**Hand-over after the visit to a university space-robotics group**

They need a four-wheeled lunar rover demonstrator for gravel test beds, student work and open days. It has a solar deck, a camera mast and a jointed inspection arm at the front. It is a ground machine and will never fly. Other institutes have asked for similar ones, so expect about five a year, each ordered singly.

**Driving**
- 0.25 m/s on loose gravel, and turning on the spot.
- Climb a 20° slope, and stay parked there with the power off.
- All four wheels keep contact with one of them on an 80 mm stone. A 120 mm stone passes under the body.
- 3 hours at 70 W average from its battery, and at least 20 W from the deck in full sun.

**Size**
- At most 750 mm wide for their doors, and 800 mm long over the wheels.
- At most 25 kg, lifted by two people.

**Looking and probing**
- Mast cameras at least 500 mm above the ground.
- The arm carries a zoom camera, a close-up camera and their soil temperature probe (5 mm thick, 94 mm long, M5 stud). It must set the probe upright on the ground 400 mm ahead of the front wheels, reach to both sides, and turn its cameras to look either way.
- The probe's tip bears another 0.1 kg.

**Handling**
- Visitors touch it: 200 N from a hand on the deck, 100 N sideways just below the mast's camera head, 60 N at the top of an antenna post.
- One stop button halts all movement, and nothing may drop or roll away.
- Dry weather, with dust and grit everywhere.

**Our side**
We assemble and wire in house, and have lathes, mills, saws, welding and a wood router. Suppliers nearby cast, mould, extrude, forge, print in plastic and metal, cut and bend sheet, cut gears, harden, coat and make circuit boards.

**Design reasoning**

**What gravel and visitors ask**

I size for the full 25 kg, 245 N or 61 N per wheel.

- Slope: 245 N × sin 20° × 0.1 m = 8.4 N m on 200 mm wheels. That is 2.1 N m each when shared, and 4.2 N m if the lower pair pulls alone.
- Turning on the spot, with a friction of 0.8: 61 N × 0.8 × 250/292 × 0.1 m = 4.2 N m per wheel.
- Half the weight on one wheel turns its side's beam with 123 N × 0.25 m = 31 N m (28 N m at 23 kg).
- A hand on the middle of the deck: 200 N over a span of 396 mm.

**Keeping four wheels down without a soft body**

| Choice | Taken | Set aside, and why |
|---|---|---|
| Suspension | Two rocker beams joined by a differential | Rigid frame: an 80 mm stone lifts another wheel. Springs: each wheel must give 20 mm, so about 3 N/mm, and the arm reaching out (5.7 N m) then drops the probe about 6 mm |
| Differential | Four mitre gears inside the body | Bar across the deck: it shades modules wired in series, and its rod ends stand in the dust |
| Steering | Skidding | Steered wheels: four more drives and swivels |
| Large arm joints | Built round strain wave gears | The bought 35 mm actuator: 2.4 N m against 5.7 at the shoulder, and no brake |

Wheelbase 500 and track 584 give 700 × 654 mm over the wheels. With one wheel on 80 mm its beam tilts 9.2°; the body takes half of that. The beams swing 20° either way, until a lever on the pivot shaft meets the keel. At 31 N m the lever presses there with 0.9 kN, 35 mm from the pivot.

Each pivot shaft runs in two bearings 37.5 mm apart. The wheel's middle lies 120 mm from the inner one, so the outer bearing carries 123 × 120/37.5 = 390 N.

**Wheels that carry their own drives**

A flat gear motor sits in a 90 mm housing inside each wheel. The wheel's middle plane is 37 mm from the leg and the hub bearings' centres are at 35 and 47 mm, so the weight does not overhang them. A lip seal keeps grit out. Wheels are printed nylon with 21 grousers and seven forked spokes. At 20 wheels a year no mould pays, and the shape needs no draft.

**A light box with stiff edges**

A solid 20 mm side wall would weigh 5.3 kg. Milled down to a 1.5 mm skin with 2.5 mm ribs, it keeps its full depth at the edges for threads and round the pivot. Pocket corners of 3.2 mm let a 6 mm cutter turn. The deck is 2 mm sheet with three bonded angles. One angle, which the sheet keeps from bending sideways, takes the hand's 19.8 N m at 133 MPa, below the yield of 6063-T6.

**The arm, axis by axis**

Five axes: base roll for reaching sideways, then shoulder, elbow and wrist in one plane, and a turn of the tool, which aims the cameras and the probe. Links are 273 and 224 mm. Shoulder moment with estimated masses: 9.81 × (0.41×0.14 + 0.7×0.31 + 0.14×0.50 + 0.32×0.54 + 0.1×0.64) = 5.7 N m.

| Axis | Needs, N m | Has, rated / peak | Brake |
|---|---|---|---|
| Wheel | 4.2 | 4.5 / 8 | 5 |
| Base | about 7.5, and 1 to start | 11 / 22 | 20 |
| Shoulder | 5.7 | 7.8 / 11 | 12 |
| Elbow | about 2 | 7.8 / 11 | 12 |
| Wrist, tool | under 0.5 | 2.4 / 4.8 | none |

Shoulder and elbow: 0.1 N m × 100 × 78% = 7.8 N m, within the size 11 gear's average of 8.9. At the base the motor would give 14 N m, and the size 14 gear limits it to 11. Each of these joints has a crossed roller bearing. The flexspline's six M2 screws carry 6 × 1.5 kN × 0.15 × 6.65 mm = 9.0 N m by friction at shoulder and elbow, and three dowels take the peaks.

**Pieces and processes at five a year**

No piece justifies a mould or die.

| Pieces | Material | Process |
|---|---|---|
| Walls, beams, legs, gear block, arm housings | 6061 | milled, anodised |
| Keel | 6061, 6 mm | laser-cut, tapped, reamed |
| Belly pan, deck, panels, covers, trays, sign | 5052 | laser-cut, some bent |
| Deck ribs | 6063 angle | sawn, drilled |
| Arm, mast and antenna tubes | 6061 | sawn, bonded |
| Drive and pivot housings, arm base, caps, barrels | 6061 | turned |
| Joint hubs, snouts, nuts, rotor shafts | 7075 | turned |
| Pivot, gear and idler shafts | 42CrMo4 | turned; idler shaft hardened and ground |
| Wheel hubs | 303 | turned, keyway broached |
| Wheels, camera head, tool box, cable elbows, bridges | PA12 | powder-printed |

Bought: motors, gears, bearings, seals, the two small actuators, cameras, solar modules, battery, computer and radio. The driver and power boards are our own, assembled outside.

**Cables that twist or loop, never drag**

Wheel cables run through the hollow pivot shafts and beams, then in a sleeve between two elbows on each leg. Inside the body a loop of 22 mm radius takes the rocking. The arm's cores pass through its hollow axes and are tied on both sides of every joint, so they twist between the ties and no plug is pulled.

The stop button has a contact for each of two relays in series. Either relay cuts the motor supply, and seven spring-applied brakes close.

**Building and servicing it**

1. Dowelled keel, side walls and end walls go on the belly pan.
2. Pivots, then the rockers with their wheels and drives.
3. The differential, set up on the bench, is lowered onto two dowels and into open coupling halves.
4. Battery, electronics tray, rear panel.
5. Arm joints, filled on the bench, then base to tool.
6. Deck with modules, mast and antennas, then the sign and the camera head.

Once the sign is off, the deck unscrews for access to the electronics. Each arm cap comes off with one screw.

**Check against the brief**

- Speed: 30 rpm × π × 0.2 m = 0.31 m/s, so met while the wheels slip less than 20%; to be tested on gravel.
- Turning and climbing: to be tested. It takes 4.2 of 4.5 N m on paper, and rolling resistance in gravel comes on top, out of the 8 N m peak. How long the motors may give that has to be asked of their maker before release.
- Parking on 20°: met, 2.1 of 5 N m per brake, or 4.2 if the lower pair holds alone.
- 80 mm stone: met, 4.6° of the 20° swing.
- 120 mm clearance: met, 139 mm under the belly's screw heads. The legs and drive housings hang lower, close to the wheels.
- 3 hours: met, 21.6 V × 14 Ah = 302 Wh against 210, and still 242 at 80% capacity. Three cells in parallel would give 227 Wh when new but 181 when aged, so the pack has four, for about 0.3 kg more. Its 24 cells, 65 mm high, stand in four rows of six, 20 mm apart. They take 80 × 120 mm of the 90 × 150 mm case, and the protection board has the rest.
- Sun: 6 × 4.4 + 2 × 2.9 = 32.2 W rated, for cool modules square to the sun. Heat, a low sun and the mast's shadow on the series string cut it; to be tested. Cells at 60 °C give about 14% less, and even with the sun overhead the camera head shades corners of two modules, one of each size. Plain modules of 23.4 W together would leave at most 18.1 × 0.86 = 15.6 W, a miss, so these have back-contact cells and bypass diodes: (32.2 − 4.4 − 2.9) × 0.86 = 21.4 W, less about 1 W in the diodes. The 20.4 W left is too close to count on, and 32.2 W from 0.148 m² takes 21.7% efficiency, near the best sold; to be measured hot, under the camera head.
- Width and length: met, 654 and 700 mm.
- Mass: planned at 20 kg, but the piece-by-piece estimate is 23 with the pack's 1.4, and brakes at wrist and tool will add a little. That is less than a tenth under 25, so not shown yet; to be weighed.
- Camera height: met, 554 mm level and about 530 tilted fully down.
- Probe upright 400 mm ahead: met. The wrist stands 121 mm high, √(497² − 247²) = 431 mm ahead of the shoulder, and the probe 80 mm further, which is 494 mm ahead of the wheels.
- Reach to both sides and cameras that look either way: met, base ±135° and tool ±180°.
- 0.1 kg at the tip: met, included in the torques above.
- Hand on the deck: met over a rib, 133 MPa of the 170 at yield; the sheet between the ribs is to be tested.
- Mast: 100 N × 105 mm puts about 240 N on one M3 screw, or 48 MPa. Antenna: 60 N × 167 mm gives 51 MPa in its post. The hollow neck of its stud is weaker: 60 N × 176 mm gives 191 MPa if the flange takes nothing, below the 240 of 6061-T6, but the nut's preload comes on top and has to be worked out. The doubled deck corners are to be tested.
- Stop: met for the wheels and the three large joints, missed at wrist and tool. These have only gear friction; to be tested. Friction changes with wear, so both actuators need spring-applied brakes. Brakes make them longer, so the forearm's end and the tool box have to be laid out again, and their weight has to be added to the arm's torques.
- Dust: seals at wheels, pivots and built joints; to be tested. Wrist and tool have none in the model, so the braked actuators must come sealed.

Weak spots that stay open: a stall with a grouser caught puts an estimated 18 MPa into the spokes, about what printed nylon endures, so the spokes must become thicker, and wheels need inspection. The arm's travel is limited by its controller, not by hard stops; these have to be added, as a fault there could overtwist the cores.

To do next:

1. Choose the braked actuators and rework the arm with them and with hard stops, which the model that follows doesn't have yet; this holds up the release.
2. Find a maker for the solar modules and measure a set on the deck; with weaker ones the deck misses its 20 W, so this holds it up too.
3. Also before release: thicken the wheels' spokes, ask the gear motors' maker how long they may give 8 N m, and work out the preload of the antennas' nuts.

design.py (build123d, millimetres) builds the pieces and their assembly, and ends with product, the parts list, where each made piece names the folder of its shop programs. Part 1 of 5:

FILE: design.py
"""Four-wheeled lunar rover demonstrator: rocker chassis with a gear differential, hub drives, solar deck, camera mast and a five-axis inspection arm.
The front is at -x, the left side at -y."""

import math
from collections import defaultdict, namedtuple
from contextlib import contextmanager
from math import acos, atan2, cos, degrees, hypot, pi, radians, sin, sqrt, tan

from build123d import *


# ---- Body
BODY_L, BODY_W, DECK_TOP, FLOOR = 500, 436, 357, 143
DECK_T, BELLY_T, PANEL_T = 2, 1.5, 2
SIDE_T, END_T, SKIN = 20, 10, 1.5
WALL_TOP, SIDE_X, SIDE_Y = DECK_TOP - DECK_T, BODY_L / 2 - END_T, BODY_W / 2 - SIDE_T
FRONT_LOW, FRONT_SLOPE, REAR_LOW, REAR_SLOPE = 215, 41, 181, 45  # where the end walls stop, and how the belly rises to them
FLOOR_FRONT = -SIDE_X + (FRONT_LOW - FLOOR) / tan(radians(FRONT_SLOPE))
FLOOR_REAR = SIDE_X - (REAR_LOW - FLOOR) / tan(radians(REAR_SLOPE))
GRID_TOP, GRID_ROW, GRID_PITCH, GRID_FIRST, GRID_RIM, RIB = 351, 51, 62.5, 16, 9, 2.5  # isogrid of the side walls
POCKET_R = 3.2  # corners of the pockets
BAY_Y, BAY_TOP, BAY_LOW, END_BEVEL = (120, 207), 349, 13, 6  # cross-ribbed bays of the end walls
FRONT_LAND, LIP_L, LIP_SCREW = 1, 11.8, 8.5  # the belly pan's lip lies on the front wall's bevel
SEAM_Y = 211  # screws along the side walls
DECK_SIDE_X, DECK_END_Y = (-203.5, -62, 62, 203.5), (-166, -42, 42, 166)
PANEL_W, PANEL_SCREW_Y, PANEL_SCREW_Z = 232, (-83, 0, 83), (231, 346)
FRONT_WINDOW, REAR_WINDOW, REAR_POCKET = (42, 288, 136, 100), (0, 288, 212, 100), (0, 208, 212, 30)  # y, z, width, height
BELLY_SCREW_X, BELLY_FLAP_SCREW, BELLY_BEND_R = (-135, 180), (70, 30), 2
SPLICE_X, SPLICE_EDGE = (-40, -26, 26, 40), 6  # screws on both sides of the seam where the belly pan ties the keel to a side wall
STOP_AT, SWITCH_AT, SOCKET_AT = (0, 285), (60, 285), (-60, 285)  # on the rear panel
SWITCH_DEEP, SWITCH_TABS, SWITCH_TAB = 17, (-3.5, 3.5), (6.3, 0.8, 8)

# ---- Deck
SOLAR_L, SOLAR_W, SOLAR_NARROW, SOLAR_T, SOLAR_GAP, SOLAR_REAR = 158, 127, 88, 2, 0.6, 175
CELL_GAP = 1.5
DECK_HOLE, DECK_HOLE_PITCH = 26, (30, 42)  # lightening holes under the modules
DECK_RIBS, DECK_RIB, DECK_STUD_Y = (-120, 0, 125), (15, 20, 1.5), 186  # angles under the deck: width, height and wall
SIGN_W, SIGN_T, SIGN_X, SIGN_SLOPE, SIGN_FACE, SIGN_BACK, SIGN_BEND_R = 306, 1.5, 189, 55, 73, 79, 2
SIGN_TAB, SIGN_SCREW = (46, 12), (183, 14)
ANTENNA_X, ANTENNA_Y, ANTENNA_D, ANTENNA_WALL, ANTENNA_H, WHIP_L = 203, 178, 15, 1.5, 176, 115
ANTENNA_FOOT_D, ANTENNA_FOOT_H, COLLAR_D, COLLAR_H, COLLAR_SOCKET = 26, 9, 20, 20, 13
ANTENNA_STUD, ANTENNA_HOLE, MAST_HOLE = 12, 10.3, 20
DOUBLER_T, ANTENNA_DOUBLER, MAST_DOUBLER = 3, (30, 38), (36, 36)  # plates under the deck, and how far they reach inward from each post

# ---- Mast
MAST_X, MAST_Y, MAST_D, MAST_WALL, TILT_Z, TILT = -198, 162, 30, 1.5, 505, 25
FOOT_D, FOOT_H, FOOT_FLOOR, FOOT_PCD = 48, 14, 3, 39
KNUCKLE_D, KNUCKLE_W, KNUCKLE_NECK, KNUCKLE_DROP, KNUCKLE_SEAT, EAR_W, EAR_D = 40, 50, 35, 43, 21, 25, 42
LUG_ANGLE, WASHER_T = 15, 1
HEAD_LOW, HEAD_H, HEAD_WALL, HEAD_FLOOR = 22, 54, 2.5, 3
HEAD_PLAN = [(-45, -68), (8, -68), (82, -34), (82, 34), (8, 68), (-45, 68)]
HEAD_SCREWS = [(-39, -62), (-39, 62), (72, -24), (72, 24)]
EYE_Y, EYE_Z, EYE_D, EYE_L = 41, 49, 23, 26
EYE_WINDOW = 14, 9  # for a camera's plug
DOME_X, DOME_D, DOME_H, DOME_PCD, DOME_SCREWS, BALL_D = 29, 58, 26, 68, 6, 31
BALL_Z, BALL_EYE, BALL_EYE_Y, BALL_SEAM, BALL_SEAM_X = 11, (3.5, 3), 6, (0.8, 0.5), (-4, 1)  # the camera's ball has two eyes, and seams over its top

# ---- Rockers
PIVOT_Z, ROCK = 174, 20
WHEELBASE, TRACK, WHEEL_D, WHEEL_W = 500, 584, 200, 70
BEAM_IN, BEAM_T, BEAM_H, BEAM_RISE, BEAM_KINK, BEAM_STEP = 250.5, 33.5, 49, 65, 142, 12
TRUSS_X, TRUSS_DEEP, TRUSS_RIB, TRUSS_R = (23, 69, 115, 152, 222), 3, 3, 1.6
BEAM_WALL, CHANNEL_DEEP, CHANNEL_R, CHANNEL_NECK, CHANNEL_END, COVER_T = 3, 28, 4.2, 14, 24, 1.5
NICK_D, NICK_DEEP = 8, 3  # relief beside each leg's rebate
COVER_SCREWS = [(-196, 62), (-60, 0), (60, 0), (196, 62)]
LEG_W, LEG_T, LEG_DISC, LEG_SCREW, LEG_PORT = 48, 6, 92, 17, 31
LOOP_D, LOOP_TURN = 10, 20  # the sleeve that loops from elbow to elbow, and how far the elbows turn toward each other
PORT_D, ELBOW_W, ELBOW_L, ELBOW_WALL, ELBOW_SOCKET, ELBOW_SPAN, ELBOW_EAR = 13, 15, 17.5, 2, 5.5, 22, 3
LEG_IN, LEG_RISE = BEAM_IN - COVER_T, PIVOT_Z + BEAM_RISE - WHEEL_D / 2
SHAFT_D, SHAFT_BORE, SHAFT_END_D, SHAFT_FLANGE, SHAFT_FLANGE_T, SHAFT_PCD, SHAFT_SUNK = 22, 12, 16, 42, 5, 32, 9
PIVOT_D, PIVOT_IN, PIVOT_FLANGE, PIVOT_FLANGE_T, PIVOT_PCD = 40, 170, 56, 4, 48
LEVER_IN, LEVER_T, LEVER_REACH, LEVER_END_R, LEVER_HUB = 120, 12, 40, 5, 30
SHAFT_END, SHAFT_BORE_END, SHAFT_KEY = 103, 134, (118, 25, 5)  # places from the rover's middle; middle, length, width
SHAFT_GROOVE, GROOVE_FLOOR = (126, 58, 5.2), 4.5  # a wheel cable lies in each while seal, bearings and nut pass over it
SHAFT_NECK_D, SHAFT_WINDOW, LINER_WALL, LINER_FLANGE = 18.4, (150, 16, 7.2), 0.9, 1  # where the cable leaves the bore, through a nylon liner
LEVER_CLAMP_X, SLACK_X, SLACK_R = 20, 80, 22  # the cable's clamp on the lever, and the loop that takes the rocking

# ---- Differential
MODULE, TEETH, FACE, GEAR_BACK, GEAR_HUB, GEAR_PIN, BACKLASH = 2, 20, 9, 37, 32, 31, 0.1
GEAR_SHAFT_D, GEAR_SHAFT_IN, GEAR_SHAFT_OUT, GEAR_KEY = 12, 16, 87, (78.5, 14, 4)
BLOCK_IN, BLOCK_L, BLOCK_W, BLOCK_SCREW, BLOCK_DOWEL = 40, 24, 37, (38, 31), (24, 47)
BLOCK_DOWEL_DEEP, SIDE_DOWEL_DEEP, DOWEL_SLOT_L = 7.5, 6.5, 4  # of each pair in the keel, one dowel enters a hole and the other a slot
IDLER_D, IDLER_BUSH_L, IDLER_IN, IDLER_OUT, IDLER_WALL_TOP, THRUST_D, SHIM = 10, 20, 43, 55, 10, 20, (18, 3, 1.2)
COUPLING_D, COUPLING_L, COUPLING_HUB, COUPLING_SCREW = 40, 50, 17.5, (13, 7)
KEEL_T, KEEL_W, KEEL_ARM, KEEL_DOWEL_X = 6, 92, (112, 64), 33
KEEL_WINDOW, KEEL_WINDOW_Y = (46, 48), (-160, -100, 100, 160)
KEEL_SCREWS = [(x, y) for x in (-36, 36) for y in (-88, 88)] + [(x, y) for x in SPLICE_X for y in (SPLICE_EDGE - SIDE_Y, SIDE_Y - SPLICE_EDGE)]
PIVOT_H = PIVOT_Z - FLOOR - KEEL_T

# ---- Wheel drives: lengths from the leg's outer face
POT_D, POT_BORE, POT_L, POT_END, POT_PCD, NOSE_D, NOSE_L = 90, 76, 33, 4, 83, 34, 54
POT_RELIEF = 86, 10, 27  # diameter, from and to
GEARMOTOR_STEPS, GEARMOTOR_PCD, GEARMOTOR_PILOT, GEARMOTOR_SHAFT = [(68, 14), (52, 26), (32, 32)], 46, 30, 10  # diameter and end of gear, motor and brake
BRAKE_POCKET = 34, 4  # in the leg
HUB_BEARINGS, HUB_FACE, HUB_D, HUB_PCD, HUB_PILOT = (32.5, 49.5), 60, 34, 25, 16
LIMITER_D, LIMITER_HEAD = 5, (7.5, 1)  # metal sleeves that take the wheel screws' force
RIM_EDGE, RIM_CROWN, RIM_T = 87, 94, 2.5
GROUSERS, GROUSER_T, GROUSER_HOLE, GROUSER_PITCH = 21, 2.5, 2, 8
GROUSER_HOLES, GROUSER_ROWS = (7, 8), (4, 1.8)  # two staggered rows: their holes, and their heights over the rim
TREAD_SLOT, TREAD_PITCH, TREAD_ROW = (8.5, 5), 15, 3.2
SPOKES, SPOKE_T, FORK_R, FORK_ANGLE, FORK_T, FORK_BLEND, WHEEL_HUB, HUB_BLEND, WHEEL_HUB_T = 7, (7, 5), 64, 13, 4, 2, 42, 5, 6  # a spoke is thickest at the hub
SPOKE_DEEP, SPOKE_ROOT, SKIRT_BORE = (19, 13), 26, 35.2  # depth at the hub, as far as this radius, and at the tread

# ---- Electrics
TRAY_LEG, TRAY_T, TRAY_X, TRAY_W = 60, 3, (-150, 70), 258
TRAY_LEGS = [(x, y) for x in (-140, 60) for y in (-112, 112)]
DRIVER_SPOTS = [(x, y) for y in (-98, 98) for x in (-34, 34)]
CLAMP_SPOTS, CLAMP_H, WHEEL_CABLE = [(x, y) for y in (-123, 123) for x, _ in DRIVER_SPOTS[:2]], 14.1, 4.6
DRIVER_D, DRIVER_HOLE, DRIVER_FLATS, DRIVER_SPAN, BOARD_T, STANDOFF = 44, 16, (-20, 18), 37, 1.6, 10
Socket = namedtuple("Socket", "x y facing")  # the mouth of a socket on the driver's top, and the way its wires leave
SUPPLY_IN, CAN_IN, SUPPLY_OUT, CAN_OUT = Socket(-4, 17, 90), Socket(5, 17, 90), Socket(-8.4, -10.8, 90), Socket(8.4, -10.8, 90)
MOTOR_SOCKET, HALL_SOCKET, BRAKE_SOCKET, WIRE_H = Socket(0, -19, 270), Socket(16.6, 11.6, 35), Socket(-16.6, 11.6, 145), 1.2
POWER_AT, POWER_SIZE, POWER_SPAN = (22, 0), (84, 124), (74, 114)
POWER_PLUGS = {"battery": (35, -34), "switch": (35, -10), "stop": (35, 40), "arm": (-35, -38), "base": (-35, -22), "supply": (-35, 16), "data": (-35, 36)}
WHEEL_PLUGS = [(x, y) for y in (-54, 54) for x in (-20, 2)]
Module = namedtuple("Module", "at size span")
COMPUTER, RADIO = Module((-98, -52), (80, 100, 30), (58, 86)), Module((-100, 32), (64, 44, 16), (52, 0))
CHARGER, IMU = Module((-100, 82), (70, 42, 20), (58, 0)), Module((-37, 0), (22, 36, 12), (0, 26))
VIDEO_JACKS = [(-COMPUTER.size[0] / 2, y, 14) for y in (-20, -10)]
BATTERY_X, BATTERY, STRAP_W, STRAP_T, STRAP_SCREW, STRAP_FOOT = 140, (90, 150, 68), 60, 1.5, (20, 90), 100
BATTERY_LIP, TRAY_BEND_R, PAD_FREE, PAD_T = 14, 2, 4, 2.7

# ---- Arm
ARM_Y, BASE_Z, SHOULDER_X, SHOULDER_Z, UPPER_ARM, FOREARM = -78, 287, -333, 368, 273, 224
SHOULDER_ANGLE, ELBOW_ANGLE, WRIST_ANGLE = 128, 121, 40
TUBE_D, TUBE_WALL, TUBE_SEAT, PIN_H, SEAM = 32, 1.5, 30, 41, 0.5
LINK_SEAT, NECK_FLOOR, FORE_NECK_FLOOR = 34, 27, 22.5  # from a barrel's axis to the upper arm's tube, and to the floors of the necks' bores
LINK_WAY_Z, LINK_WAY_SLOPE, LINK_BUSH_L = 43.2, 40, 8  # the cables' way from a link housing's room over the snout into its neck
TIE_Y, TIE_W, TIE_T, TIE_HEAD, ROW_W, ROW_T = 7.5, 1.8, 0.8, (2.6, 3.4, 3.4), 6.4, 1.3  # a tie's place from the axis, its strap and head, and the row of cores in it
TONGUE_T, TONGUE_ROOT, TONGUE_END, TONGUE_LIP = 1.6, 4.5, 3, (8, 1.2)  # what the row is tied to: thickness, reach before and behind the tie, and the lip
ANCHOR_SPAN, ANCHOR_Y, ANCHOR_T, ANCHOR_TIE, SADDLE_X, SADDLE_L = 11, -10, 2.4, 9, -5, 6  # the ties' seats on the base plate and on the tool's floor
Tee = namedtuple("Tee", "d length neck_d neck_h taper blend")  # a barrel with a neck at its middle
SHOULDER_TEE, BIG_TEE = Tee(52, 52, 46, 58, 0, 7), Tee(52, 52, 36, 54, 2.5, 11)
FORE_TEE, WRIST_TEE = Tee(43, 46, 36, 54, 2, 7), Tee(43, 41, 31, 41.5, 0, 7)
BIG_ROOM, SMALL_ROOM, CAP_T, EDGE, RIM = 48, 39, 2.5, 0.6, 0.9
DRUM_D, DRUM_L, DRUM_WALL, DRUM_FLOOR, BASE_PCD, BASE_FLANGE, BASE_FLANGE_T = 82, 32, 3, 6, 68, 78, 5
PLATE_RIM, PLATE_RECESS, DISC_D, DISC_T, DISC_PCD, DISC_SCREW_ANGLES = 3.5, 48, 76, 4, 68, (30, 150, 210, 330)
BRACKET_W, BRACKET_SCREW, BRACKET_DOWEL, BRACKET_BORE, BRACKET_WAY = 46, 13, 19.5, 25, 20
BRACKET_ROUND, ROUND_START, ROUND_PILOT = 3, 13, 2  # the upper edges are rounded, and run out behind the shoulder's neck
SPIGOT_D, SPIGOT_H, SPIGOT_FLOOR = 25, 18, 3

# ---- Base, shoulder and elbow drives: z from the seam toward the motor's cap
SPLINE_SEAT, SPLINE_LEDGE, RATIO, WEB, WINDING_D = -1.5, 3.5, 100, 5, 37.6
STATOR_Z, STATOR_TURN, LEAD_R, ROTOR_OVER = 9.4, 75, 16.3, 2
MOTOR_PLATE_T, MOTOR_PLATE_PCD, BRAKE_D, BRAKE_PCD, BRAKE_TURN = 3, 44, 30, 35, 150
ROTOR_SHAFT_D, ROTOR_SHAFT_BORE, ROTOR_FLAT, ROTOR_GROOVE, CORE_D, CORE_WALL, CORE_BUSH_L = 12, 9, 5.6, 11.5, 8, 0.5, 5
NUT_L, NUT_PITCH, CLAMP_PITCH, NUT_SLOT = 4.5, 0.75, 0.5, (2, 1.2)  # the ring nuts that clamp the output bearing
OUTPUT_PILOT, LINK_WALL, WASHER_RING_T = 14, 3, 2
RING_CORD, RING_GROOVE, RING_Z = 1.5, (1.3, 2), -7  # O-rings: the groove's depth under the bore, and its width
CABLE_HOLE, CABLE_OFFSET, BUSH_BORE, BUSH_L = 9, 10.3, 7.6, 3
CUP_RELIEF, FRONT_Z, FRONT_FLOAT, FRONT_SHOULDER = 0.8, -1, 0.2, 23.6  # room before the flexspline's rim; the front bearing's place, its play to the shoulder, and that shoulder's bore
DRUM_PLAY, SNOUT_RELIEF = 0.02, 0.3  # the drum is centred on the base snout, whose nose is turned down to lead it there
MAGNET, SENSOR_R = (15, 10, 4), 10.4  # outside, bore and height; 49 to 134 mT at the angle sensor
Spline = namedtuple("Spline", "d width pcd screw pitch_d")
Cup = namedtuple("Cup", "length boss bore pcd screw room")  # room: the diameter that its flexing rim needs


class Drive:
    """A built joint: its reducer, output bearing, motor and brake, and the places that follow from them."""

    def __init__(self, prefix, spline, cup, roller, stack, brake_l, output_pcd, output_turn):
        self.prefix, self.spline, self.cup, self.roller, self.stack, self.brake_l = prefix, spline, cup, roller, stack, brake_l
        self.output_pcd, self.output_turn = output_pcd, output_turn
        self.bore = spline.d + 8  # that the snout reaches into
        self.snout_d, self.nut_d, self.clamp_d = self.bore - 0.4, roller[1] + 2, roller[0] - 1
        self.rim_z, self.spline_z = SPLINE_SEAT - spline.width / 2, SPLINE_SEAT - spline.width
        self.cup_wall, self.cup_z = 0.012 * spline.pitch_d, self.spline_z - cup.length
        self.roller_z = self.cup_z - 2 - roller[2]
        self.output_z = self.roller_z - NUT_L - 0.8
        self.plate_z = STATOR_Z + stack + 6.6
        self.brake_z = self.plate_z + MOTOR_PLATE_T
        self.board_z = self.brake_z + brake_l + 2
        self.core_z = self.output_z + 3, self.board_z + BOARD_T + 0.5
        self.length = self.board_z + 15

    def piece(self, name):
        return (self.prefix + name).capitalize()


JOINT = Drive("", Spline(40, 5, 35, 2.5, 27.94), Cup(17.2, 17.5, 9, 13.3, 2, 29), (30, 41, 5), 8, 8, 21, 45)  # size 11, at shoulder and elbow
BASE_JOINT = Drive("Base ", Spline(50, 6, 44, 3, 35.56), Cup(18.5, 23, 11, 17, 3, 37), (40, 51, 5), 16, 12, 31, 0)  # size 14

# ---- Wrist and tool
ACTUATOR_D, ACTUATOR_L, ACTUATOR_OUT, ACTUATOR_OUT_D, ACTUATOR_PILOT, ACTUATOR_BORE = 35, 37, 3, 22, 9.5, 6.5
ACTUATOR_PCD, ACTUATOR_OUT_PCD, ACTUATOR_SUNK, SMALL_SPAN = 27, 15, 32, 30
ACTUATOR_DOWEL, ACTUATOR_SOCKET, SOCKET_WINDOW = (-22.5, 5), (7, 3, 3), 8  # on its back: angle and depth of the dowel, a socket, and the window for its plug
BOX_X, BOX_Y, BOX_H, BOX_WALL, BOX_R, BOX_SEAM = (-27, 44), (-42, 38), 48, 2.5, 4, (4.5, 0.8, 0.5)  # the seam: from the front, width and depth
BOX_SCREWS = [(36, -34), (36, 30), (-12, 30), (2, -34)]
ZOOM_AT, ZOOM_STEPS, ZOOM_CAMERA = (14, -22), [(42, 6), (38, 22), (36, 41), (38, 43)], (31, 34)  # y, z; diameter and end of each step; diameter and length
SPOT_AT, SPOT_STEPS, SPOT_CAMERA = (-26, -16), [(25, 1), (28, 5), (26, 28)], (22, 22)
PROBE_AT, PROBE_D, PROBE_L = (-33, -38), 5, 94
PROBE_BOSS = 9.5, 13  # length from the front face, and width
TRANSMITTER_AT, TRANSMITTER, WRIST_WAY = (31, 0), (16, 26, 8), 16

# ---- Standard parts: bore, outside, width and flange of bearings; pitch, head diameter, head height and key of screws
HUB_BEARING, PIVOT_BEARING, GEAR_BEARING = (17, 26, 5, 28, 1.1), (20, 32, 7, 35, 1.5), (12, 28, 8, 30.5, 1.75)
FRONT_BEARING, REAR_BEARING, HUB_SEAL, PIVOT_SEAL = (17, 26, 5), (12, 21, 5), (20, 30, 4), (22, 36, 7)
ROLLER_D = 2  # of the crossed roller bearings
PITCH = {2: 0.4, 2.5: 0.45, 3: 0.5, 4: 0.7, 5: 0.8, 6: 1}
CLEAR = {2: 2.4, 2.5: 2.9, 3: 3.4, 4: 4.5, 5: 5.5, 6: 6.6}
CAP_HEAD = {2: (3.8, 2, 1.5), 2.5: (4.5, 2.5, 2), 3: (5.5, 3, 2.5), 4: (7, 4, 3), 5: (8.5, 5, 4), 6: (10, 6, 5)}  # ISO 4762
BUTTON_HEAD = {2.5: (4.7, 1.4, 1.5), 3: (5.7, 1.65, 2), 4: (7.6, 2.2, 2.5)}  # ISO 7380
WASHER_M6 = 12, 2.8, 1.6  # ISO 7089: outside, width of the ring, thickness
CLINCH, CLINCH_SHANK = {3: (4.2, 6.3, 1.5), 4: (5.4, 7.9, 2)}, 0.9  # self-clinching nuts: hole, diameter and height
INSERT_M3, INSERT_M5 = (4, 4), (6, 9)  # heat-set inserts: hole and length
DISC_SPRING, DISC_SPRING_FREE, DISC_SPRING_FITTED = (12.5, 6.2, 0.5), 0.85, 0.6  # DIN 2093 B: outside, inside and thickness; heights
SUNK_HEAD = 6.72  # ISO 10642 M3
TAPPING_D, TAPPING_PILOT = 2.9, 2.3
SLIP, BOND, TIGHT = 0.04, 0.1, 0.01  # play of a pilot and of a bonded seat; interference of a bearing: k5 on the shaft, M7 in the bore
SNUG, DOWEL, CUP_DOWEL, DOWEL_PLAY = 0.01, 3, 2, 0.02  # play of a close pilot; m6 dowels are pressed into H7, and the other part is reamed larger
CUP_DOWEL_PLAY = 0.08  # in a flexspline, where the dowels' places scatter by 0.03 against the pilot

# ---- Frameless motor, as sold
FRAMELESS_MOTOR_OD = 40  # stator's outer diameter
FRAMELESS_MOTOR_ENDS = 3.6  # height of the end windings
FRAMELESS_MOTOR_GAP_D = 25.5  # stator's inner diameter
FRAMELESS_MOTOR_GAP = 0.4  # air gap between rotor and stator
FRAMELESS_MOTOR_BORE = 17  # rotor's bore
FRAMELESS_MOTOR_RIM = 1.5  # bare rim on the stack's end faces, outside the windings
FRAMELESS_MOTOR_SLOTS = 12  # stator slots
FRAMELESS_MOTOR_POLES = 14  # rotor poles
FRAMELESS_MOTOR_HALL = 3  # Hall sensors, hung from a board over the upper windings down to the rotor's magnets; 0 if none
FRAMELESS_MOTOR_BOARD = 2.5  # height that the sensor board adds at +z
FRAMELESS_MOTOR_WIRE = 1.2  # phase lead's outer diameter

# ---- Spring pin, ISO 8752, as sold
SPRING_PIN_D = 4  # nominal diameter: that of the drilled hole
SPRING_PIN_L = 30  # length
SPRING_PIN_WALL = 0.8  # wall thickness
SPRING_PIN_CHAMFER = 0.75  # length of the tapered ends
SPRING_PIN_SLOT = 0.48  # slot width, fitted

# ---- Stop button, as sold
EMERGENCY_STOP_D = 16  # threaded body in the hole
EMERGENCY_STOP_COLLAR = 20  # collar diameter
EMERGENCY_STOP_COLLAR_H = 5  # collar height
EMERGENCY_STOP_HEAD = 30  # mushroom head diameter
EMERGENCY_STOP_HEAD_H = 14  # head height
EMERGENCY_STOP_RISE = 27  # head's top above the panel, without a key
EMERGENCY_STOP_TRAVEL = 4  # travel to the latch
EMERGENCY_STOP_KEY_D = 0  # lock barrel in the head, 0 for twist release
EMERGENCY_STOP_PANEL = 2  # panel thickness that it is drawn for
EMERGENCY_STOP_MAX_PANEL = 3.5  # thickest panel
EMERGENCY_STOP_NUT = 20  # fixing ring diameter
EMERGENCY_STOP_NUT_H = 4  # fixing ring height
EMERGENCY_STOP_DEEP = 28  # depth behind the panel's front, without solder tabs
EMERGENCY_STOP_BLOCK_W = 8.8  # width of one contact block
EMERGENCY_STOP_BLOCK_L = 17.8  # length of the contact blocks
EMERGENCY_STOP_BLOCKS = 2  # contact blocks side by side
EMERGENCY_STOP_SCREW = 0  # head of a terminal screw, turned from behind (0: solder tabs)
EMERGENCY_STOP_TERM_W = 2.8  # solder tab's width (0: screw terminals)
EMERGENCY_STOP_TERM_T = 0.5  # solder tab's thickness
EMERGENCY_STOP_TERM_L = 6  # solder tab's length

UP, DOWN = (Align.CENTER, Align.CENTER, Align.MIN), (Align.CENTER, Align.CENTER, Align.MAX)
PX, NX, PY, NY, PZ, NZ = (1, 0, 0), (-1, 0, 0), (0, 1, 0), (0, -1, 0), (0, 0, 1), (0, 0, -1)


# ================================================================ Features

Drilled = namedtuple("Drilled", "at along d depth thread sink reamed", defaults=(0, 0, False))  # thread: its depth; sink: diameter of a countersink


def polar(r, angle):
    return r * cos(radians(angle)), r * sin(radians(angle))


def bolt_circle(pcd, count, z, start=0, centre=(0, 0)):
    return [(centre[0] + x, centre[1] + y, z) for x, y in (polar(pcd / 2, start + 360 * k / count) for k in range(count))]


def corners(span, z, centre=(0, 0)):
    return sorted({(centre[0] + i * span[0] / 2, centre[1] + j * span[1] / 2, z) for i in (-1, 1) for j in (-1, 1)})


def plain(spots, along, d, depth, sink=0):
    return [Drilled(at, along, d, depth, 0, sink) for at in spots]


def reamed(spots, along, d, depth):
    return [Drilled(at, along, d, depth, reamed=True) for at in spots]


def tapped(spots, along, size, thread, through=False):
    """Tapped holes; a blind one is drilled three pitches deeper than its thread."""
    return [Drilled(at, along, size, thread if through else thread + 3 * PITCH[size], thread) for at in spots]


def cut_holes(holes):
    """Takes a table of holes out of the part that is being built."""
    tools = []
    for hole in holes:
        mouth = Plane(hole.at, z_dir=hole.along)
        tools.append(Solid.make_cylinder(hole.d / 2, hole.thread or hole.depth, mouth))
        if 0 < hole.thread < hole.depth:
            tools.append(Solid.make_cylinder((hole.d - PITCH[hole.d]) / 2, hole.depth - hole.thread, mouth.offset(hole.thread)))
        if hole.sink:
            tools.append(Solid.make_cone(hole.sink / 2, hole.d / 2, (hole.sink - hole.d) / 2, mouth))
    add(tools, mode=Mode.SUBTRACT)


def chamfered(points):
    """A closed outline in which a third number is the chamfer of that corner."""
    out = []
    for before, here, after in zip(points[-1:] + points, points, points[1:] + points[:1]):
        for other in (before, after) if len(here) > 2 else ():
            step = here[2] / hypot(other[0] - here[0], other[1] - here[1])
            out.append((here[0] + (other[0] - here[0]) * step, here[1] + (other[1] - here[1]) * step))
        if len(here) == 2:
            out.append(here)
    return out


def outline(points, plane=Plane.XY):
    """A sketch through points in which a third number is the radius of that corner."""
    with BuildSketch(plane) as sketch:
        with BuildLine():
            Polyline(*[p[:2] for p in points], close=True)
        make_face()
        for radius in {p[2] for p in points if len(p) > 2}:
            fillet([v for v in sketch.vertices() if any(p[2:] == (radius,) and hypot(v.X - p[0], v.Y - p[1]) < 1e-4 for p in points)], radius)
    return sketch.sketch


def section(profile):
    """Half the section of a turned piece, from (radius, z, chamfer) corners."""
    return outline(chamfered(profile), Plane.XZ)


def edges_of(points, inset):
    """The sides of a convex outline as limits (nx, ny, c): inside is where nx x + ny y >= c."""
    turn = 1 if sum(a[0] * b[1] - b[0] * a[1] for a, b in zip(points, points[1:] + points[:1])) > 0 else -1
    normals = [(a, turn * Vector(a[1] - b[1], b[0] - a[0]).normalized()) for a, b in zip(points, points[1:] + points[:1])]
    return [(n.X, n.Y, n.X * a[0] + n.Y * a[1] + inset) for a, n in normals]


def pocket_cores(cells, rib, radius, limits=lambda cell: []):
    """For each cell between the ribs' centre lines, the outline that the middle of its corner radius runs round."""
    cores = []
    for cell in cells:
        core = cell
        for nx, ny, c in edges_of(cell, rib / 2) + limits(cell):
            depth, kept = [nx * x + ny * y - c - radius for x, y in core], []
            for a, b, p, q in zip(core, core[1:] + core[:1], depth, depth[1:] + depth[:1]):
                kept += [a] * (p >= 0) + ([(a[0] + (b[0] - a[0]) * p / (p - q), a[1] + (b[1] - a[1]) * p / (p - q))] if p * q < 0 else [])
            core = [a for a, b in zip(kept, kept[1:] + kept[:1]) if hypot(a[0] - b[0], a[1] - b[1]) > 1e-3]
        if len(core) > 2 and abs(sum(a[0] * b[1] - b[0] * a[1] for a, b in zip(core, core[1:] + core[:1]))) > 8:
            cores.append(core)
    return cores


def pockets(cores, radius, z):
    return Sketch([Face(Wire.make_polygon([(*p, z) for p in core]).offset_2d(radius)) for core in cores])


def both_sides(cells):
    return cells + [[(-x, y) for x, y in cell] for cell in cells]


def sheet_section(start, heading, legs, thickness, radius, plane):
    """The section of a bent sheet: legs are (straight length, bend after it), along the face on its right; a positive bend turns left."""
    def shifted(by):
        return at[0] + polar(by, heading + 90)[0], at[1] + polar(by, heading + 90)[1]

    with BuildSketch(plane) as sketch:
        with BuildLine():
            at = start
            Line(at, shifted(thickness))
            for length, bend in legs:
                begin = at, shifted(thickness)
                at = at[0] + polar(length, heading)[0], at[1] + polar(length, heading)[1]
                Line(begin[0], at)
                Line(begin[1], shifted(thickness))
                if bend:
                    reach = radius + thickness if bend > 0 else -radius
                    centre = shifted(reach)
                    for r in (reach, reach - thickness):
                        ThreePointArc(*[Vector(centre) + Vector(polar(r, heading - 90 + bend * k / 2)) for k in range(3)])
                    heading += bend
                    at = centre[0] + polar(reach, heading - 90)[0], centre[1] + polar(reach, heading - 90)[1]
            Line(at, shifted(thickness))
        make_face()
    return sketch.sketch


# ================================================================ Body

def side_outline(hand):
    """hand: 1 for the left wall, -1 for the right; x along the rover, y up, z outward."""
    return [(hand * x, z) for x, z in [(-SIDE_X, WALL_TOP), (-SIDE_X, FRONT_LOW), (FLOOR_FRONT, FLOOR), (FLOOR_REAR, FLOOR), (SIDE_X, REAR_LOW), (SIDE_X, WALL_TOP)]]


def side_cores(hand):
    cells = []
    for row in range(4):
        near, far = (GRID_TOP - GRID_ROW * (row + k) for k in ((0, 1) if row % 2 == 0 else (1, 0)))
        nodes = [(GRID_FIRST + k * GRID_PITCH / 2, far if k % 2 else near) for k in range(10)]
        cells += [[(0, near), nodes[0], nodes[1], (0, far)]] + [nodes[k:k + 3] for k in range(8)]

    def limits(cell):
        away = Vector(sum(p[0] for p in cell) / len(cell), sum(p[1] for p in cell) / len(cell) - PIVOT_Z).normalized()
        return edges_of(side_outline(hand), GRID_RIM)[:-1] + [(away.X, away.Y, away.Y * PIVOT_Z + PIVOT_FLANGE / 2 + 1)]

    return pocket_cores(both_sides(cells), RIB, POCKET_R, limits)


def wall_screw_heights(low):
    return [low + 19, (low + 19 + BAY_TOP - 5) / 2, BAY_TOP - 5]


def belly_screws():
    """x, y, z and the way up into the right wall."""
    front, rear = polar(BELLY_FLAP_SCREW[0], 180 - FRONT_SLOPE), polar(BELLY_FLAP_SCREW[1], REAR_SLOPE)
    level = [(x, SEAM_Y, FLOOR, (0, 1)) for x in BELLY_SCREW_X] + [(x, SIDE_Y + SPLICE_EDGE, FLOOR, (0, 1)) for x in SPLICE_X]
    return level + [(FLOOR_FRONT + front[0], SEAM_Y, FLOOR + front[1], polar(1, 90 - FRONT_SLOPE)), (FLOOR_REAR + rear[0], SEAM_Y, FLOOR + rear[1], polar(1, 90 + REAR_SLOPE))]


def side_edge_holes(hand):
    z = SEAM_Y - SIDE_Y
    holes = [Drilled((x, WALL_TOP, z), NY, 3, 12, 12) if abs(x) > 200 else Drilled((x, WALL_TOP, z), NY, 3, 6, 6) for x in DECK_SIDE_X]
    for end, low in ((-hand, FRONT_LOW), (hand, REAR_LOW)):
        holes += tapped([(end * SIDE_X, h, z) for h in wall_screw_heights(low)], (-end, 0, 0), 3, 5)
    return holes + [h for x, y, height, way in belly_screws() for h in tapped([(hand * x, height, y - SIDE_Y)], (hand * way[0], way[1], 0), 3, 5.5)]


SIDE_FACE_HOLES = tapped(bolt_circle(PIVOT_PCD, 6, SIDE_T, centre=(0, PIVOT_Z)), NZ, 3, 8)
SIDE_DOWELS = [(x, FLOOR + KEEL_T / 2, 0) for x in (-KEEL_DOWEL_X, KEEL_DOWEL_X)]
SIDE_DOWEL_HOLE = reamed(SIDE_DOWELS[:1], PZ, DOWEL + DOWEL_PLAY, SIDE_DOWEL_DEEP)


def dowel_slot(hole, at):
    """It points to the other dowel's hole: its flanks clock the piece, and its length takes up the scatter of the dowels' distance."""
    with BuildSketch(Plane(at, x_dir=Vector(at) - Vector(hole), z_dir=PZ)) as sketch:
        SlotOverall(DOWEL_SLOT_L, DOWEL + DOWEL_PLAY)
    return sketch.sketch


def side_wall(hand):
    with BuildPart() as wall:
        extrude(outline(side_outline(hand)), SIDE_T, dir=PZ)
        extrude(pockets(side_cores(hand), POCKET_R, SKIN), SIDE_T, dir=PZ, mode=Mode.SUBTRACT)
        cut_holes(plain([(0, PIVOT_Z, SIDE_T)], NZ, PIVOT_D, SIDE_T, PIVOT_D + 1) + SIDE_FACE_HOLES + SIDE_DOWEL_HOLE + side_edge_holes(hand))
        extrude(dowel_slot(*SIDE_DOWELS), SIDE_DOWEL_DEEP, mode=Mode.SUBTRACT)
    return wall.part


def make_left_wall():
    return side_wall(1)


def make_right_wall():
    return side_wall(-1)


def end_cores(low):
    """Two bays, each with a level rib and a cross; x across the rover, y up, z outward."""
    (a, b), top, bottom = BAY_Y, BAY_TOP, low + BAY_LOW
    middle = (a + b) / 2, (top + bottom) / 2
    rim = [(a, bottom), (b, bottom), (b, middle[1]), (b, top), (a, top), (a, middle[1])]
    return pocket_cores(both_sides([[p, q, middle] for p, q in zip(rim, rim[1:] + rim[:1])]), RIB, POCKET_R)


def panel_screws(z):
    return [(y, h, z) for y in PANEL_SCREW_Y for h in PANEL_SCREW_Z]


def base_holes(z):
    centre = -ARM_Y, BASE_Z
    return plain([(*centre, z)], NZ, BASE_JOINT.bore, z) + plain(bolt_circle(BASE_PCD, 4, z, 45, centre), NZ, CLEAR[4], z)


def end_face_holes(low):
    return plain([(y, h, END_T) for y in (-SEAM_Y, SEAM_Y) for h in wall_screw_heights(low)], NZ, CLEAR[3], END_T) + tapped(panel_screws(END_T), NZ, 3, END_T, True)


END_EDGE_HOLES = [Drilled((y, WALL_TOP, END_T / 2), NY, 3, 8, 8) if abs(y) > BAY_Y[0] else tapped([(y, WALL_TOP, END_T / 2)], NY, 3, 6)[0] for y in DECK_END_Y]


def end_window(window, z):
    with BuildSketch(Plane.XY.offset(z)) as sketch:
        with Locations((-window[0], window[1])):
            RectangleRounded(*window[2:], 8)
    return sketch.sketch


Bevel = namedtuple("Bevel", "bottom deep angle")  # an end wall's lower edge, and its bevel from the outer face
FRONT_BEVEL, REAR_BEVEL = Bevel(FRONT_LOW + FRONT_LAND * tan(radians(FRONT_SLOPE)), END_T - FRONT_LAND, FRONT_SLOPE), Bevel(REAR_LOW, END_BEVEL, 45)
LIP_AT, LIP_WAY = polar(LIP_SCREW, FRONT_SLOPE), polar(1, 90 - FRONT_SLOPE)
LIP_HOLES = tapped([(y, FRONT_LOW + LIP_AT[1], LIP_AT[0]) for y in DECK_END_Y], (0, LIP_WAY[1], -LIP_WAY[0]), 3, 5.3)


def end_wall(low, bevel, window, holes, pocket=None):
    edge = [(0, bevel.bottom), (END_T - bevel.deep, bevel.bottom), (END_T, bevel.bottom + bevel.deep * tan(radians(bevel.angle)))]
    with BuildPart() as wall:
        extrude(outline(edge + [(END_T, WALL_TOP), (0, WALL_TOP)], Plane.ZY), BODY_W / 2, both=True)
        extrude(pockets(end_cores(low), POCKET_R, SKIN), END_T, dir=PZ, mode=Mode.SUBTRACT)
        extrude(end_window(window, 0), END_T, mode=Mode.SUBTRACT)
        if pocket:
            extrude(end_window(pocket, SKIN), END_T, mode=Mode.SUBTRACT)
        cut_holes(end_face_holes(low) + END_EDGE_HOLES + holes)
    return wall.part


def make_front_wall():
    return end_wall(FRONT_LOW, FRONT_BEVEL, FRONT_WINDOW, base_holes(END_T) + LIP_HOLES)


def make_rear_wall():
    return end_wall(REAR_LOW, REAR_BEVEL, REAR_WINDOW, [], REAR_POCKET)


def panel(holes):
    with BuildPart() as sheet:
        with Locations((0, FRONT_LOW + END_BEVEL + 2)):
            Box(PANEL_W, WALL_TOP - FRONT_LOW - END_BEVEL - 2, PANEL_T, align=(Align.CENTER, Align.MIN, Align.MIN))
        fillet(sheet.edges().filter_by(Axis.Z), 2)
        cut_holes(plain(panel_screws(PANEL_T), NZ, CLEAR[3], PANEL_T) + holes)
    return sheet.part


def make_front_panel():
    return panel(base_holes(PANEL_T))


def make_rear_panel():
    return panel(plain([(*STOP_AT, PANEL_T), (*SOCKET_AT, PANEL_T)], NZ, 16.2, PANEL_T) + plain([(*SWITCH_AT, PANEL_T)], NZ, 23, PANEL_T))


def belly_legs():
    back = [BELLY_BEND_R * tan(radians(a / 2)) for a in (FRONT_SLOPE, REAR_SLOPE)]
    front, rear = hypot(SIDE_X + FLOOR_FRONT, FRONT_LOW - FLOOR), hypot(SIDE_X - FLOOR_REAR, REAR_LOW - FLOOR)
    return [(LIP_L + front - back[0], FRONT_SLOPE), (FLOOR_REAR - FLOOR_FRONT - sum(back), REAR_SLOPE), (rear - back[1], 0)]


STRAP_SCREWS = [(BATTERY_X + i * STRAP_SCREW[0], j * STRAP_SCREW[1]) for i in (-1, 1) for j in (-1, 1)]
BELLY_HOLES = plain([(x, y, FLOOR) for x, y in KEEL_SCREWS + TRAY_LEGS + STRAP_SCREWS], NZ, CLEAR[4], BELLY_T)
BELLY_HOLES += [Drilled((x, side * y, z), (-way[0], 0, -way[1]), CLEAR[3], BELLY_T) for x, y, z, way in belly_screws() for side in (-1, 1)]
LIP_SCREWS, LIP_OUT = [(-SIDE_X - LIP_AT[0], y, FRONT_LOW + LIP_AT[1]) for y in DECK_END_Y], (-LIP_WAY[0], 0, -LIP_WAY[1])
BELLY_HOLES += plain(LIP_SCREWS, LIP_OUT, CLEAR[3], BELLY_T)


def make_belly_pan():
    start = Vector(-SIDE_X, FRONT_LOW) + Vector(polar(LIP_L, 180 - FRONT_SLOPE)) + Vector(polar(BELLY_T, 270 - FRONT_SLOPE))
    with BuildPart() as pan:
        extrude(sheet_section((start.X, start.Y), -FRONT_SLOPE, belly_legs(), BELLY_T, BELLY_BEND_R, Plane.XZ), BODY_W / 2, both=True)
        cut_holes(BELLY_HOLES)
    return pan.part


# ================================================================ Deck

SOLAR_SPOTS = [(SOLAR_REAR - SOLAR_L / 2 - i * (SOLAR_L + SOLAR_GAP), j * (SOLAR_W + SOLAR_GAP)) for i in (0, 1) for j in (-1, 0, 1)]
NARROW_SPOTS = [(SOLAR_REAR - 2 * (SOLAR_L + SOLAR_GAP) - SOLAR_NARROW / 2, -1.5 * SOLAR_W - SOLAR_GAP + SOLAR_L / 2 + j * (SOLAR_L + SOLAR_GAP)) for j in (0, 1)]
DECK_SCREWS = [(x, y) for x in DECK_SIDE_X for y in (-SEAM_Y, SEAM_Y)] + [(x, y) for x in (END_T / 2 - BODY_L / 2, BODY_L / 2 - END_T / 2) for y in DECK_END_Y]
SIGN_SCREWS = [(SIGN_SCREW[0], y) for y in (-SIGN_SCREW[1], SIGN_SCREW[1])]
DECK_STUDS = [(x, y) for x in DECK_RIBS for y in (-DECK_STUD_Y, DECK_STUD_Y)]


def deck_holes():
    """Rows under the modules, but for those over a rib. The middle one of each module takes its terminal box."""
    along, across = DECK_HOLE_PITCH
    spots = [(x + i * along, y + j * across) for x, y in SOLAR_SPOTS for i in range(-2, 3) for j in (-1, 0, 1)] + [(x, y + i * along) for x, y in NARROW_SPOTS for i in range(-2, 3)]
    return [p for p in spots if all(abs(p[0] - x) > (DECK_HOLE + DECK_RIB[0]) / 2 for x in DECK_RIBS)]


def make_deck():
    with BuildPart() as deck:
        with BuildSketch():
            RectangleRounded(BODY_L, BODY_W, 1)
            with Locations(deck_holes()):
                Circle(DECK_HOLE / 2, mode=Mode.SUBTRACT)
            with Locations(DECK_STUDS):
                Circle(1.5, mode=Mode.SUBTRACT)
            with Locations(DECK_SCREWS + [p[:2] for p in bolt_circle(FOOT_PCD, 3, 0, centre=(MAST_X, MAST_Y))]):
                Circle(CLEAR[3] / 2, mode=Mode.SUBTRACT)
            with Locations((MAST_X, MAST_Y)):
                Circle(MAST_HOLE / 2, mode=Mode.SUBTRACT)
            with Locations((ANTENNA_X, -ANTENNA_Y), (ANTENNA_X, ANTENNA_Y)):
                Circle(ANTENNA_HOLE / 2, mode=Mode.SUBTRACT)
            with Locations(SIGN_SCREWS):
                Circle(CLINCH[3][0] / 2, mode=Mode.SUBTRACT)
        extrude(amount=DECK_T)
    return deck.part


RIB_L, RIB_STUD_X = 2 * (SIDE_Y - 0.5), (DECK_RIB[0] + DECK_RIB[2]) / 2
DECK_RIB_HOLES = plain([(RIB_STUD_X, 0, RIB_L / 2 + y) for y in (-DECK_STUD_Y, DECK_STUD_Y)], PY, CLEAR[3], DECK_RIB[2])


def make_deck_rib():
    wide, high, wall = DECK_RIB
    with BuildPart() as rib:
        extrude(outline([(0, 0), (wide, 0), (wide, wall), (wall, wall), (wall, high), (0, high)]), RIB_L, dir=PZ)
        cut_holes(DECK_RIB_HOLES)
    return rib.part


def doubler(post, inward, holes):
    """Carries the bending of a post into the corner of the deck. Origin on the post's axis."""
    side = 1 if post[0] > 0 else -1
    xs, ys = (-side * inward[0], side * (SIDE_X - 0.5) - post[0]), (-inward[1], SIDE_Y - 0.5 - post[1])
    with BuildPart() as plate:
        with BuildSketch():
            with Locations((sum(xs) / 2, sum(ys) / 2)):
                RectangleRounded(abs(xs[1] - xs[0]), ys[1] - ys[0], 5)
        extrude(amount=DOUBLER_T)
        cut_holes(holes)
    return plate.part


def make_antenna_doubler():
    return doubler((ANTENNA_X, ANTENNA_Y), ANTENNA_DOUBLER, plain([(0, 0, 0)], PZ, ANTENNA_HOLE, DOUBLER_T))


def make_mast_doubler():
    return doubler((MAST_X, MAST_Y), MAST_DOUBLER, plain([(0, 0, 0)], PZ, MAST_HOLE, DOUBLER_T) + plain(bolt_circle(FOOT_PCD, 3, 0), PZ, CLEAR[3], DOUBLER_T))


def make_solar_module(width):
    with BuildPart() as module:
        Box(SOLAR_L, width, SOLAR_T, align=UP)
        chamfer(module.edges().group_by(Axis.Z)[-1], 0.6)
        if width == SOLAR_W:
            with Locations((0, 0, SOLAR_T)):
                Box(SOLAR_L, CELL_GAP, 0.3, align=DOWN, mode=Mode.SUBTRACT)  # seam between its two rows of cells
        Box(20, 14, 5, align=DOWN)  # terminal box
    return module.part


SIGN_LEGS = [(SIGN_TAB[1], SIGN_SLOPE), (SIGN_FACE, -SIGN_SLOPE - SIGN_BACK)]
SIGN_RIDGE = (SIGN_BEND_R + SIGN_T) * (1 - cos(radians(SIGN_SLOPE))) + SIGN_FACE * sin(radians(SIGN_SLOPE)) + SIGN_BEND_R * (cos(radians(SIGN_BACK)) - cos(radians(SIGN_SLOPE)))
SIGN_LEGS += [(SIGN_RIDGE / sin(radians(SIGN_BACK)), 0)]
SIGN_HOLES = plain([(x - SIGN_X, y, SIGN_T) for x, y in SIGN_SCREWS], NZ, CLEAR[3], SIGN_T)


def make_sign():
    """A tent of sheet: a tab, the sloping face, and a back that stands on the deck."""
    foot = (SIGN_BEND_R + SIGN_T) * sin(radians(SIGN_SLOPE)), (SIGN_BEND_R + SIGN_T) * (1 - cos(radians(SIGN_SLOPE)))
    with BuildPart() as sign:
        extrude(sheet_section(foot, SIGN_SLOPE, SIGN_LEGS[1:], SIGN_T, SIGN_BEND_R, Plane.XZ), SIGN_W / 2, both=True)
        extrude(sheet_section((-SIGN_TAB[1], 0), 0, [SIGN_LEGS[0], (1, 0)], SIGN_T, SIGN_BEND_R, Plane.XZ), SIGN_TAB[0] / 2, both=True)
        cut_holes(SIGN_HOLES)
    return sign.part


ANTENNA_FOOT = [(2.5, -ANTENNA_STUD), (5, -ANTENNA_STUD, 0.7), (5, -2), (4.3, -2), (4.3, 0), (ANTENNA_FOOT_D / 2, 0), (ANTENNA_FOOT_D / 2, 3, 0.5), (9.5, 3), (9.5, ANTENNA_FOOT_H, 1),
                ((ANTENNA_D - BOND) / 2 - ANTENNA_WALL, ANTENNA_FOOT_H), ((ANTENNA_D - BOND) / 2 - ANTENNA_WALL, ANTENNA_FOOT_H + 14, 0.5), (2.5, ANTENNA_FOOT_H + 14)]
ANTENNA_COLLAR = [((ANTENNA_D + BOND) / 2, 0, 0.4), (COLLAR_D / 2, 0, 0.5), (COLLAR_D / 2, COLLAR_H, 0.8), (2.5, COLLAR_H), (2.5, COLLAR_SOCKET), ((ANTENNA_D + BOND) / 2, COLLAR_SOCKET)]
ANTENNA_TUBE = ANTENNA_D, ANTENNA_WALL, ANTENNA_H - ANTENNA_FOOT_H - COLLAR_H + COLLAR_SOCKET


def turned(profile, holes=()):
    with BuildPart() as piece:
        revolve(section(profile), Axis.Z)
        if holes:
            cut_holes(holes)
    return piece.part


def tube(d, wall, length, holes=()):
    with BuildPart() as piece:
        with BuildSketch():
            Circle(d / 2)
            Circle(d / 2 - wall, mode=Mode.SUBTRACT)
        extrude(amount=length)
        if holes:
            cut_holes(holes)
    return piece.part


def make_antenna_foot():
    return turned(ANTENNA_FOOT)


def make_antenna_post():
    return tube(*ANTENNA_TUBE)


def make_antenna_collar():
    return turned(ANTENNA_COLLAR)

def make_whip():
    return turned([(0, -7), (2.5, -7, 0.4), (2.5, 0), (3.5, 0), (3.5, 2), (2, 3), (2, WHIP_L - 12), (3.2, WHIP_L - 12), (3.2, WHIP_L, 0.8), (0, WHIP_L)])


# ================================================================ Mast

MAST_FOOT = [(MAST_HOLE / 2, 0), (FOOT_D / 2, 0), (FOOT_D / 2, 8), (MAST_D / 2 + 3, FOOT_H), ((MAST_D + BOND) / 2, FOOT_H, 0.5), ((MAST_D + BOND) / 2, FOOT_FLOOR), (MAST_HOLE / 2, FOOT_FLOOR)]
MAST_FOOT_HOLES = tapped(bolt_circle(FOOT_PCD, 3, 0), PZ, 3, 5.8)
MAST_TUBE = MAST_D, MAST_WALL, TILT_Z - KNUCKLE_SEAT - DECK_TOP - FOOT_FLOOR
EAR_IN = KNUCKLE_W / 2 + WASHER_T
TILT_BOLT, TILT_NUT = EAR_IN + EAR_W - 9, -EAR_IN - 9


def make_mast_foot():
    return turned(MAST_FOOT, MAST_FOOT_HOLES)


def make_mast_tube():
    return tube(*MAST_TUBE)


def sector(half_angle, y):
    return outline([(0, 0), polar(KNUCKLE_D, 90 - half_angle), polar(KNUCKLE_D, 90 + half_angle)], Plane.XZ.offset(-y))


def make_knuckle():
    with BuildPart() as knuckle:
        Cylinder(KNUCKLE_D / 2, KNUCKLE_W, rotation=(90, 0, 0))
        Cylinder(KNUCKLE_NECK / 2, KNUCKLE_DROP, align=DOWN)
        fillet(knuckle.edges().filter_by(GeomType.BSPLINE), 4)
        Cylinder(KNUCKLE_D / 2 - 4, KNUCKLE_W - 10, rotation=(90, 0, 0), mode=Mode.SUBTRACT)
        Cylinder(MAST_D / 2 - 3, KNUCKLE_DROP, align=DOWN, mode=Mode.SUBTRACT)
        extrude(sector(LUG_ANGLE + TILT, 0), 13, both=True, mode=Mode.SUBTRACT)  # way for the cable and the head's stop lug
        Cylinder(6, KNUCKLE_W, rotation=(90, 0, 0))
        cut_holes(plain([(0, KNUCKLE_W / 2, 0)], NY, 6.3, KNUCKLE_W) + plain([(0, 0, -KNUCKLE_DROP)], PZ, MAST_D + 0.4, KNUCKLE_DROP - KNUCKLE_SEAT, MAST_D + 1.4))
    return knuckle.part


def head_plan(inset, z):
    with BuildSketch(Plane.XY.offset(z)) as sketch:
        add(outline([(*p, 4) for p in HEAD_PLAN]))
        if inset:
            offset(amount=-inset)
    return sketch.sketch


EYE_BACK = HEAD_PLAN[0][0] + HEAD_WALL + 0.3 + EYE_L
EYE_SCREWS = [(EYE_BACK + 3, y, EYE_Z + z) for y in (-EYE_Y, EYE_Y) for z in (-9, 9)]


def make_head_base():
    with BuildPart() as base:
        extrude(head_plan(HEAD_WALL + 0.3, HEAD_LOW), HEAD_FLOOR)
        for y in (EAR_IN, -EAR_IN - EAR_W):
            with BuildSketch(Plane.XZ.offset(-y)):
                Circle(EAR_D / 2)
                Rectangle(EAR_D, HEAD_LOW, align=(Align.CENTER, Align.MIN))
            extrude(amount=-EAR_W)
        with BuildSketch(Plane.XZ.offset(-5)):  # stop lug
            Polygon(polar(17, 90 - LUG_ANGLE), polar(25, 90 - LUG_ANGLE), polar(25, 90 + LUG_ANGLE), polar(17, 90 + LUG_ANGLE), align=None)
        extrude(amount=-7)
        with Locations([(EYE_BACK, y, HEAD_LOW) for y in (-EYE_Y, EYE_Y)]):  # camera posts
            Box(3, 24, EYE_Z + 14 - HEAD_LOW, align=(Align.MIN, Align.CENTER, Align.MIN))
        with Locations([(EYE_BACK, y, EYE_Z) for y in (-EYE_Y, EYE_Y)]):
            Box(8, *EYE_WINDOW, mode=Mode.SUBTRACT)
        with Locations((0, TILT_NUT, -6.2)):  # slot for the nut and its washer
            Box(12.4, WASHER_M6[2] + 0.1, 40, align=(Align.CENTER, Align.MAX, Align.MIN), mode=Mode.SUBTRACT)
            Box(10.4, WASHER_M6[2] + 7.4, 40, align=(Align.CENTER, Align.MAX, Align.MIN), mode=Mode.SUBTRACT)
        cut_holes(plain([(0, EAR_IN + EAR_W, 0)], NY, 6.3, 2 * (EAR_IN + EAR_W) - 2) + plain([(0, EAR_IN + EAR_W, 0)], NY, DISC_SPRING[0] + 0.4, EAR_IN + EAR_W - TILT_BOLT)
                  + plain([(*p, HEAD_LOW) for p in HEAD_SCREWS], PZ, CLEAR[3], HEAD_FLOOR) + plain([(0, -4, HEAD_LOW)], PZ, 14, HEAD_FLOOR) + plain(EYE_SCREWS, NX, CLEAR[2], 3))
    return base.part


def make_head_shell():
    top = HEAD_LOW + HEAD_H
    with BuildPart() as shell:
        extrude(head_plan(0, HEAD_LOW), HEAD_H)
        fillet(shell.edges().group_by(Axis.Z)[-1], 1.5)
        extrude(head_plan(HEAD_WALL, HEAD_LOW), HEAD_H - HEAD_WALL, mode=Mode.SUBTRACT)
        with Locations([(*p, HEAD_LOW + HEAD_FLOOR) for p in HEAD_SCREWS]):
            Cylinder(4, HEAD_H - HEAD_FLOOR - 1, align=UP)
        cut_holes(plain([(*p, HEAD_LOW + HEAD_FLOOR) for p in HEAD_SCREWS], PZ, TAPPING_PILOT, 9) + plain([(HEAD_PLAN[0][0], y, EYE_Z) for y in (-EYE_Y, EYE_Y)], PX, EYE_D, HEAD_WALL, EYE_D + 2)
                  + plain([(DOME_X, 0, top)], NZ, DOME_D + 0.6, HEAD_WALL) + plain(bolt_circle(DOME_PCD, DOME_SCREWS, top, 30, (DOME_X, 0)), NZ, CLEAR[2.5], HEAD_WALL))
    return shell.part


EYE_TAPPED = tapped([(0, y, 0) for y in (-9, 9)], PZ, 2, 4, True)
DOME_TAPPED = tapped(bolt_circle(DOME_PCD, DOME_SCREWS, 0, 30), NZ, 2.5, 4, True)


def make_eye():
    """A camera module, looking along +z."""
    with BuildPart() as camera:
        Box(26, 26, 10, align=UP)
        revolve(section([(0, 10), (EYE_D / 2 + 0.5, 10), (EYE_D / 2 + 0.5, EYE_L), (9, EYE_L), (7.5, EYE_L - 3), (6, EYE_L - 3), (6, EYE_L - 0.5), (4, EYE_L - 0.5), (3.5, EYE_L - 1.5), (0, EYE_L - 1)]), Axis.Z)
        Box(8, 3, 2, align=UP, mode=Mode.SUBTRACT)  # socket
        cut_holes(EYE_TAPPED)
    return camera.part


def make_dome_camera():
    with BuildPart() as camera:
        Cylinder(DOME_PCD / 2 + 4, 4, align=DOWN)
        Cylinder(8, 4, align=UP)
        with Locations((0, 0, BALL_Z)):
            Sphere(BALL_D / 2)
        for x in BALL_SEAM_X:
            with BuildSketch(Plane((x, 0, BALL_Z), x_dir=PY, z_dir=PX)):
                Rectangle(BALL_D + 2, 2 * (BALL_Z - 5))
                Rectangle(BALL_D + 2, BALL_D, align=(Align.CENTER, Align.MIN))
                Circle(sqrt((BALL_D / 2) ** 2 - x * x) - BALL_SEAM[1], mode=Mode.SUBTRACT)
            extrude(amount=BALL_SEAM[0] / 2, both=True, mode=Mode.SUBTRACT)
        cut_holes(DOME_TAPPED + plain([(-BALL_D / 2, y, BALL_Z + 2) for y in (-BALL_EYE_Y, BALL_EYE_Y)], PX, *BALL_EYE))
    return camera.part


def make_dome():
    with BuildPart() as dome:
        with BuildSketch(Plane.XZ):
            with Locations((0, DOME_H + HEAD_WALL - DOME_D / 2)):
                Circle(DOME_D / 2)
                Circle(DOME_D / 2 - 1.5, mode=Mode.SUBTRACT)
            Rectangle(DOME_D, DOME_D, align=Align.MIN, mode=Mode.INTERSECT)
        revolve(axis=Axis.Z)
    return dome.part


# ================================================================ Rockers: x along the rover, y up from the pivot, z outward

BEAM_END = WHEELBASE / 2 + LEG_W / 2
REBATE_X, REBATE_Z = WHEELBASE / 2 - LEG_W / 2, LEG_T - COVER_T


def beam_half(inset, end):
    """Corners of the beam's outline from the middle outward and back, inset by so much."""
    h, slide = BEAM_H / 2 - inset, inset * tan(pi / 8)
    low, high = BEAM_KINK - slide, BEAM_KINK - BEAM_STEP + slide
    return [(low, -h), (low + BEAM_RISE, BEAM_RISE - h), (end, BEAM_RISE - h), (end, BEAM_RISE + h), (high + BEAM_RISE, BEAM_RISE + h), (high, h)]


def mirrored(half):
    return half + [(-p[0], *p[1:]) for p in reversed(half)]


BEAM_OUTLINE = mirrored([(*p, r) for p, r in zip(beam_half(0, BEAM_END), (10, 10, 3, 3, 10, 10))])


def channel_outline():
    a, b, c, d, e, f = beam_half(BEAM_WALL, REBATE_X - BEAM_WALL - 1)
    land, neck, reach, end, back = SHAFT_FLANGE / 2 + 5, CHANNEL_NECK / 2, BEAM_END - BEAM_WALL, CHANNEL_END / 2, REBATE_X - NICK_D
    half = [(land, -neck), (land, a[1]), a, b, c, (c[0], BEAM_RISE - end), (reach, BEAM_RISE - end), (reach, BEAM_RISE + end), (back, BEAM_RISE + end), (back, d[1]), e, f, (land, f[1]), (land, neck)]
    return mirrored([(*p, 10 if p in (a, b, e, f) else CHANNEL_R) for p in half])
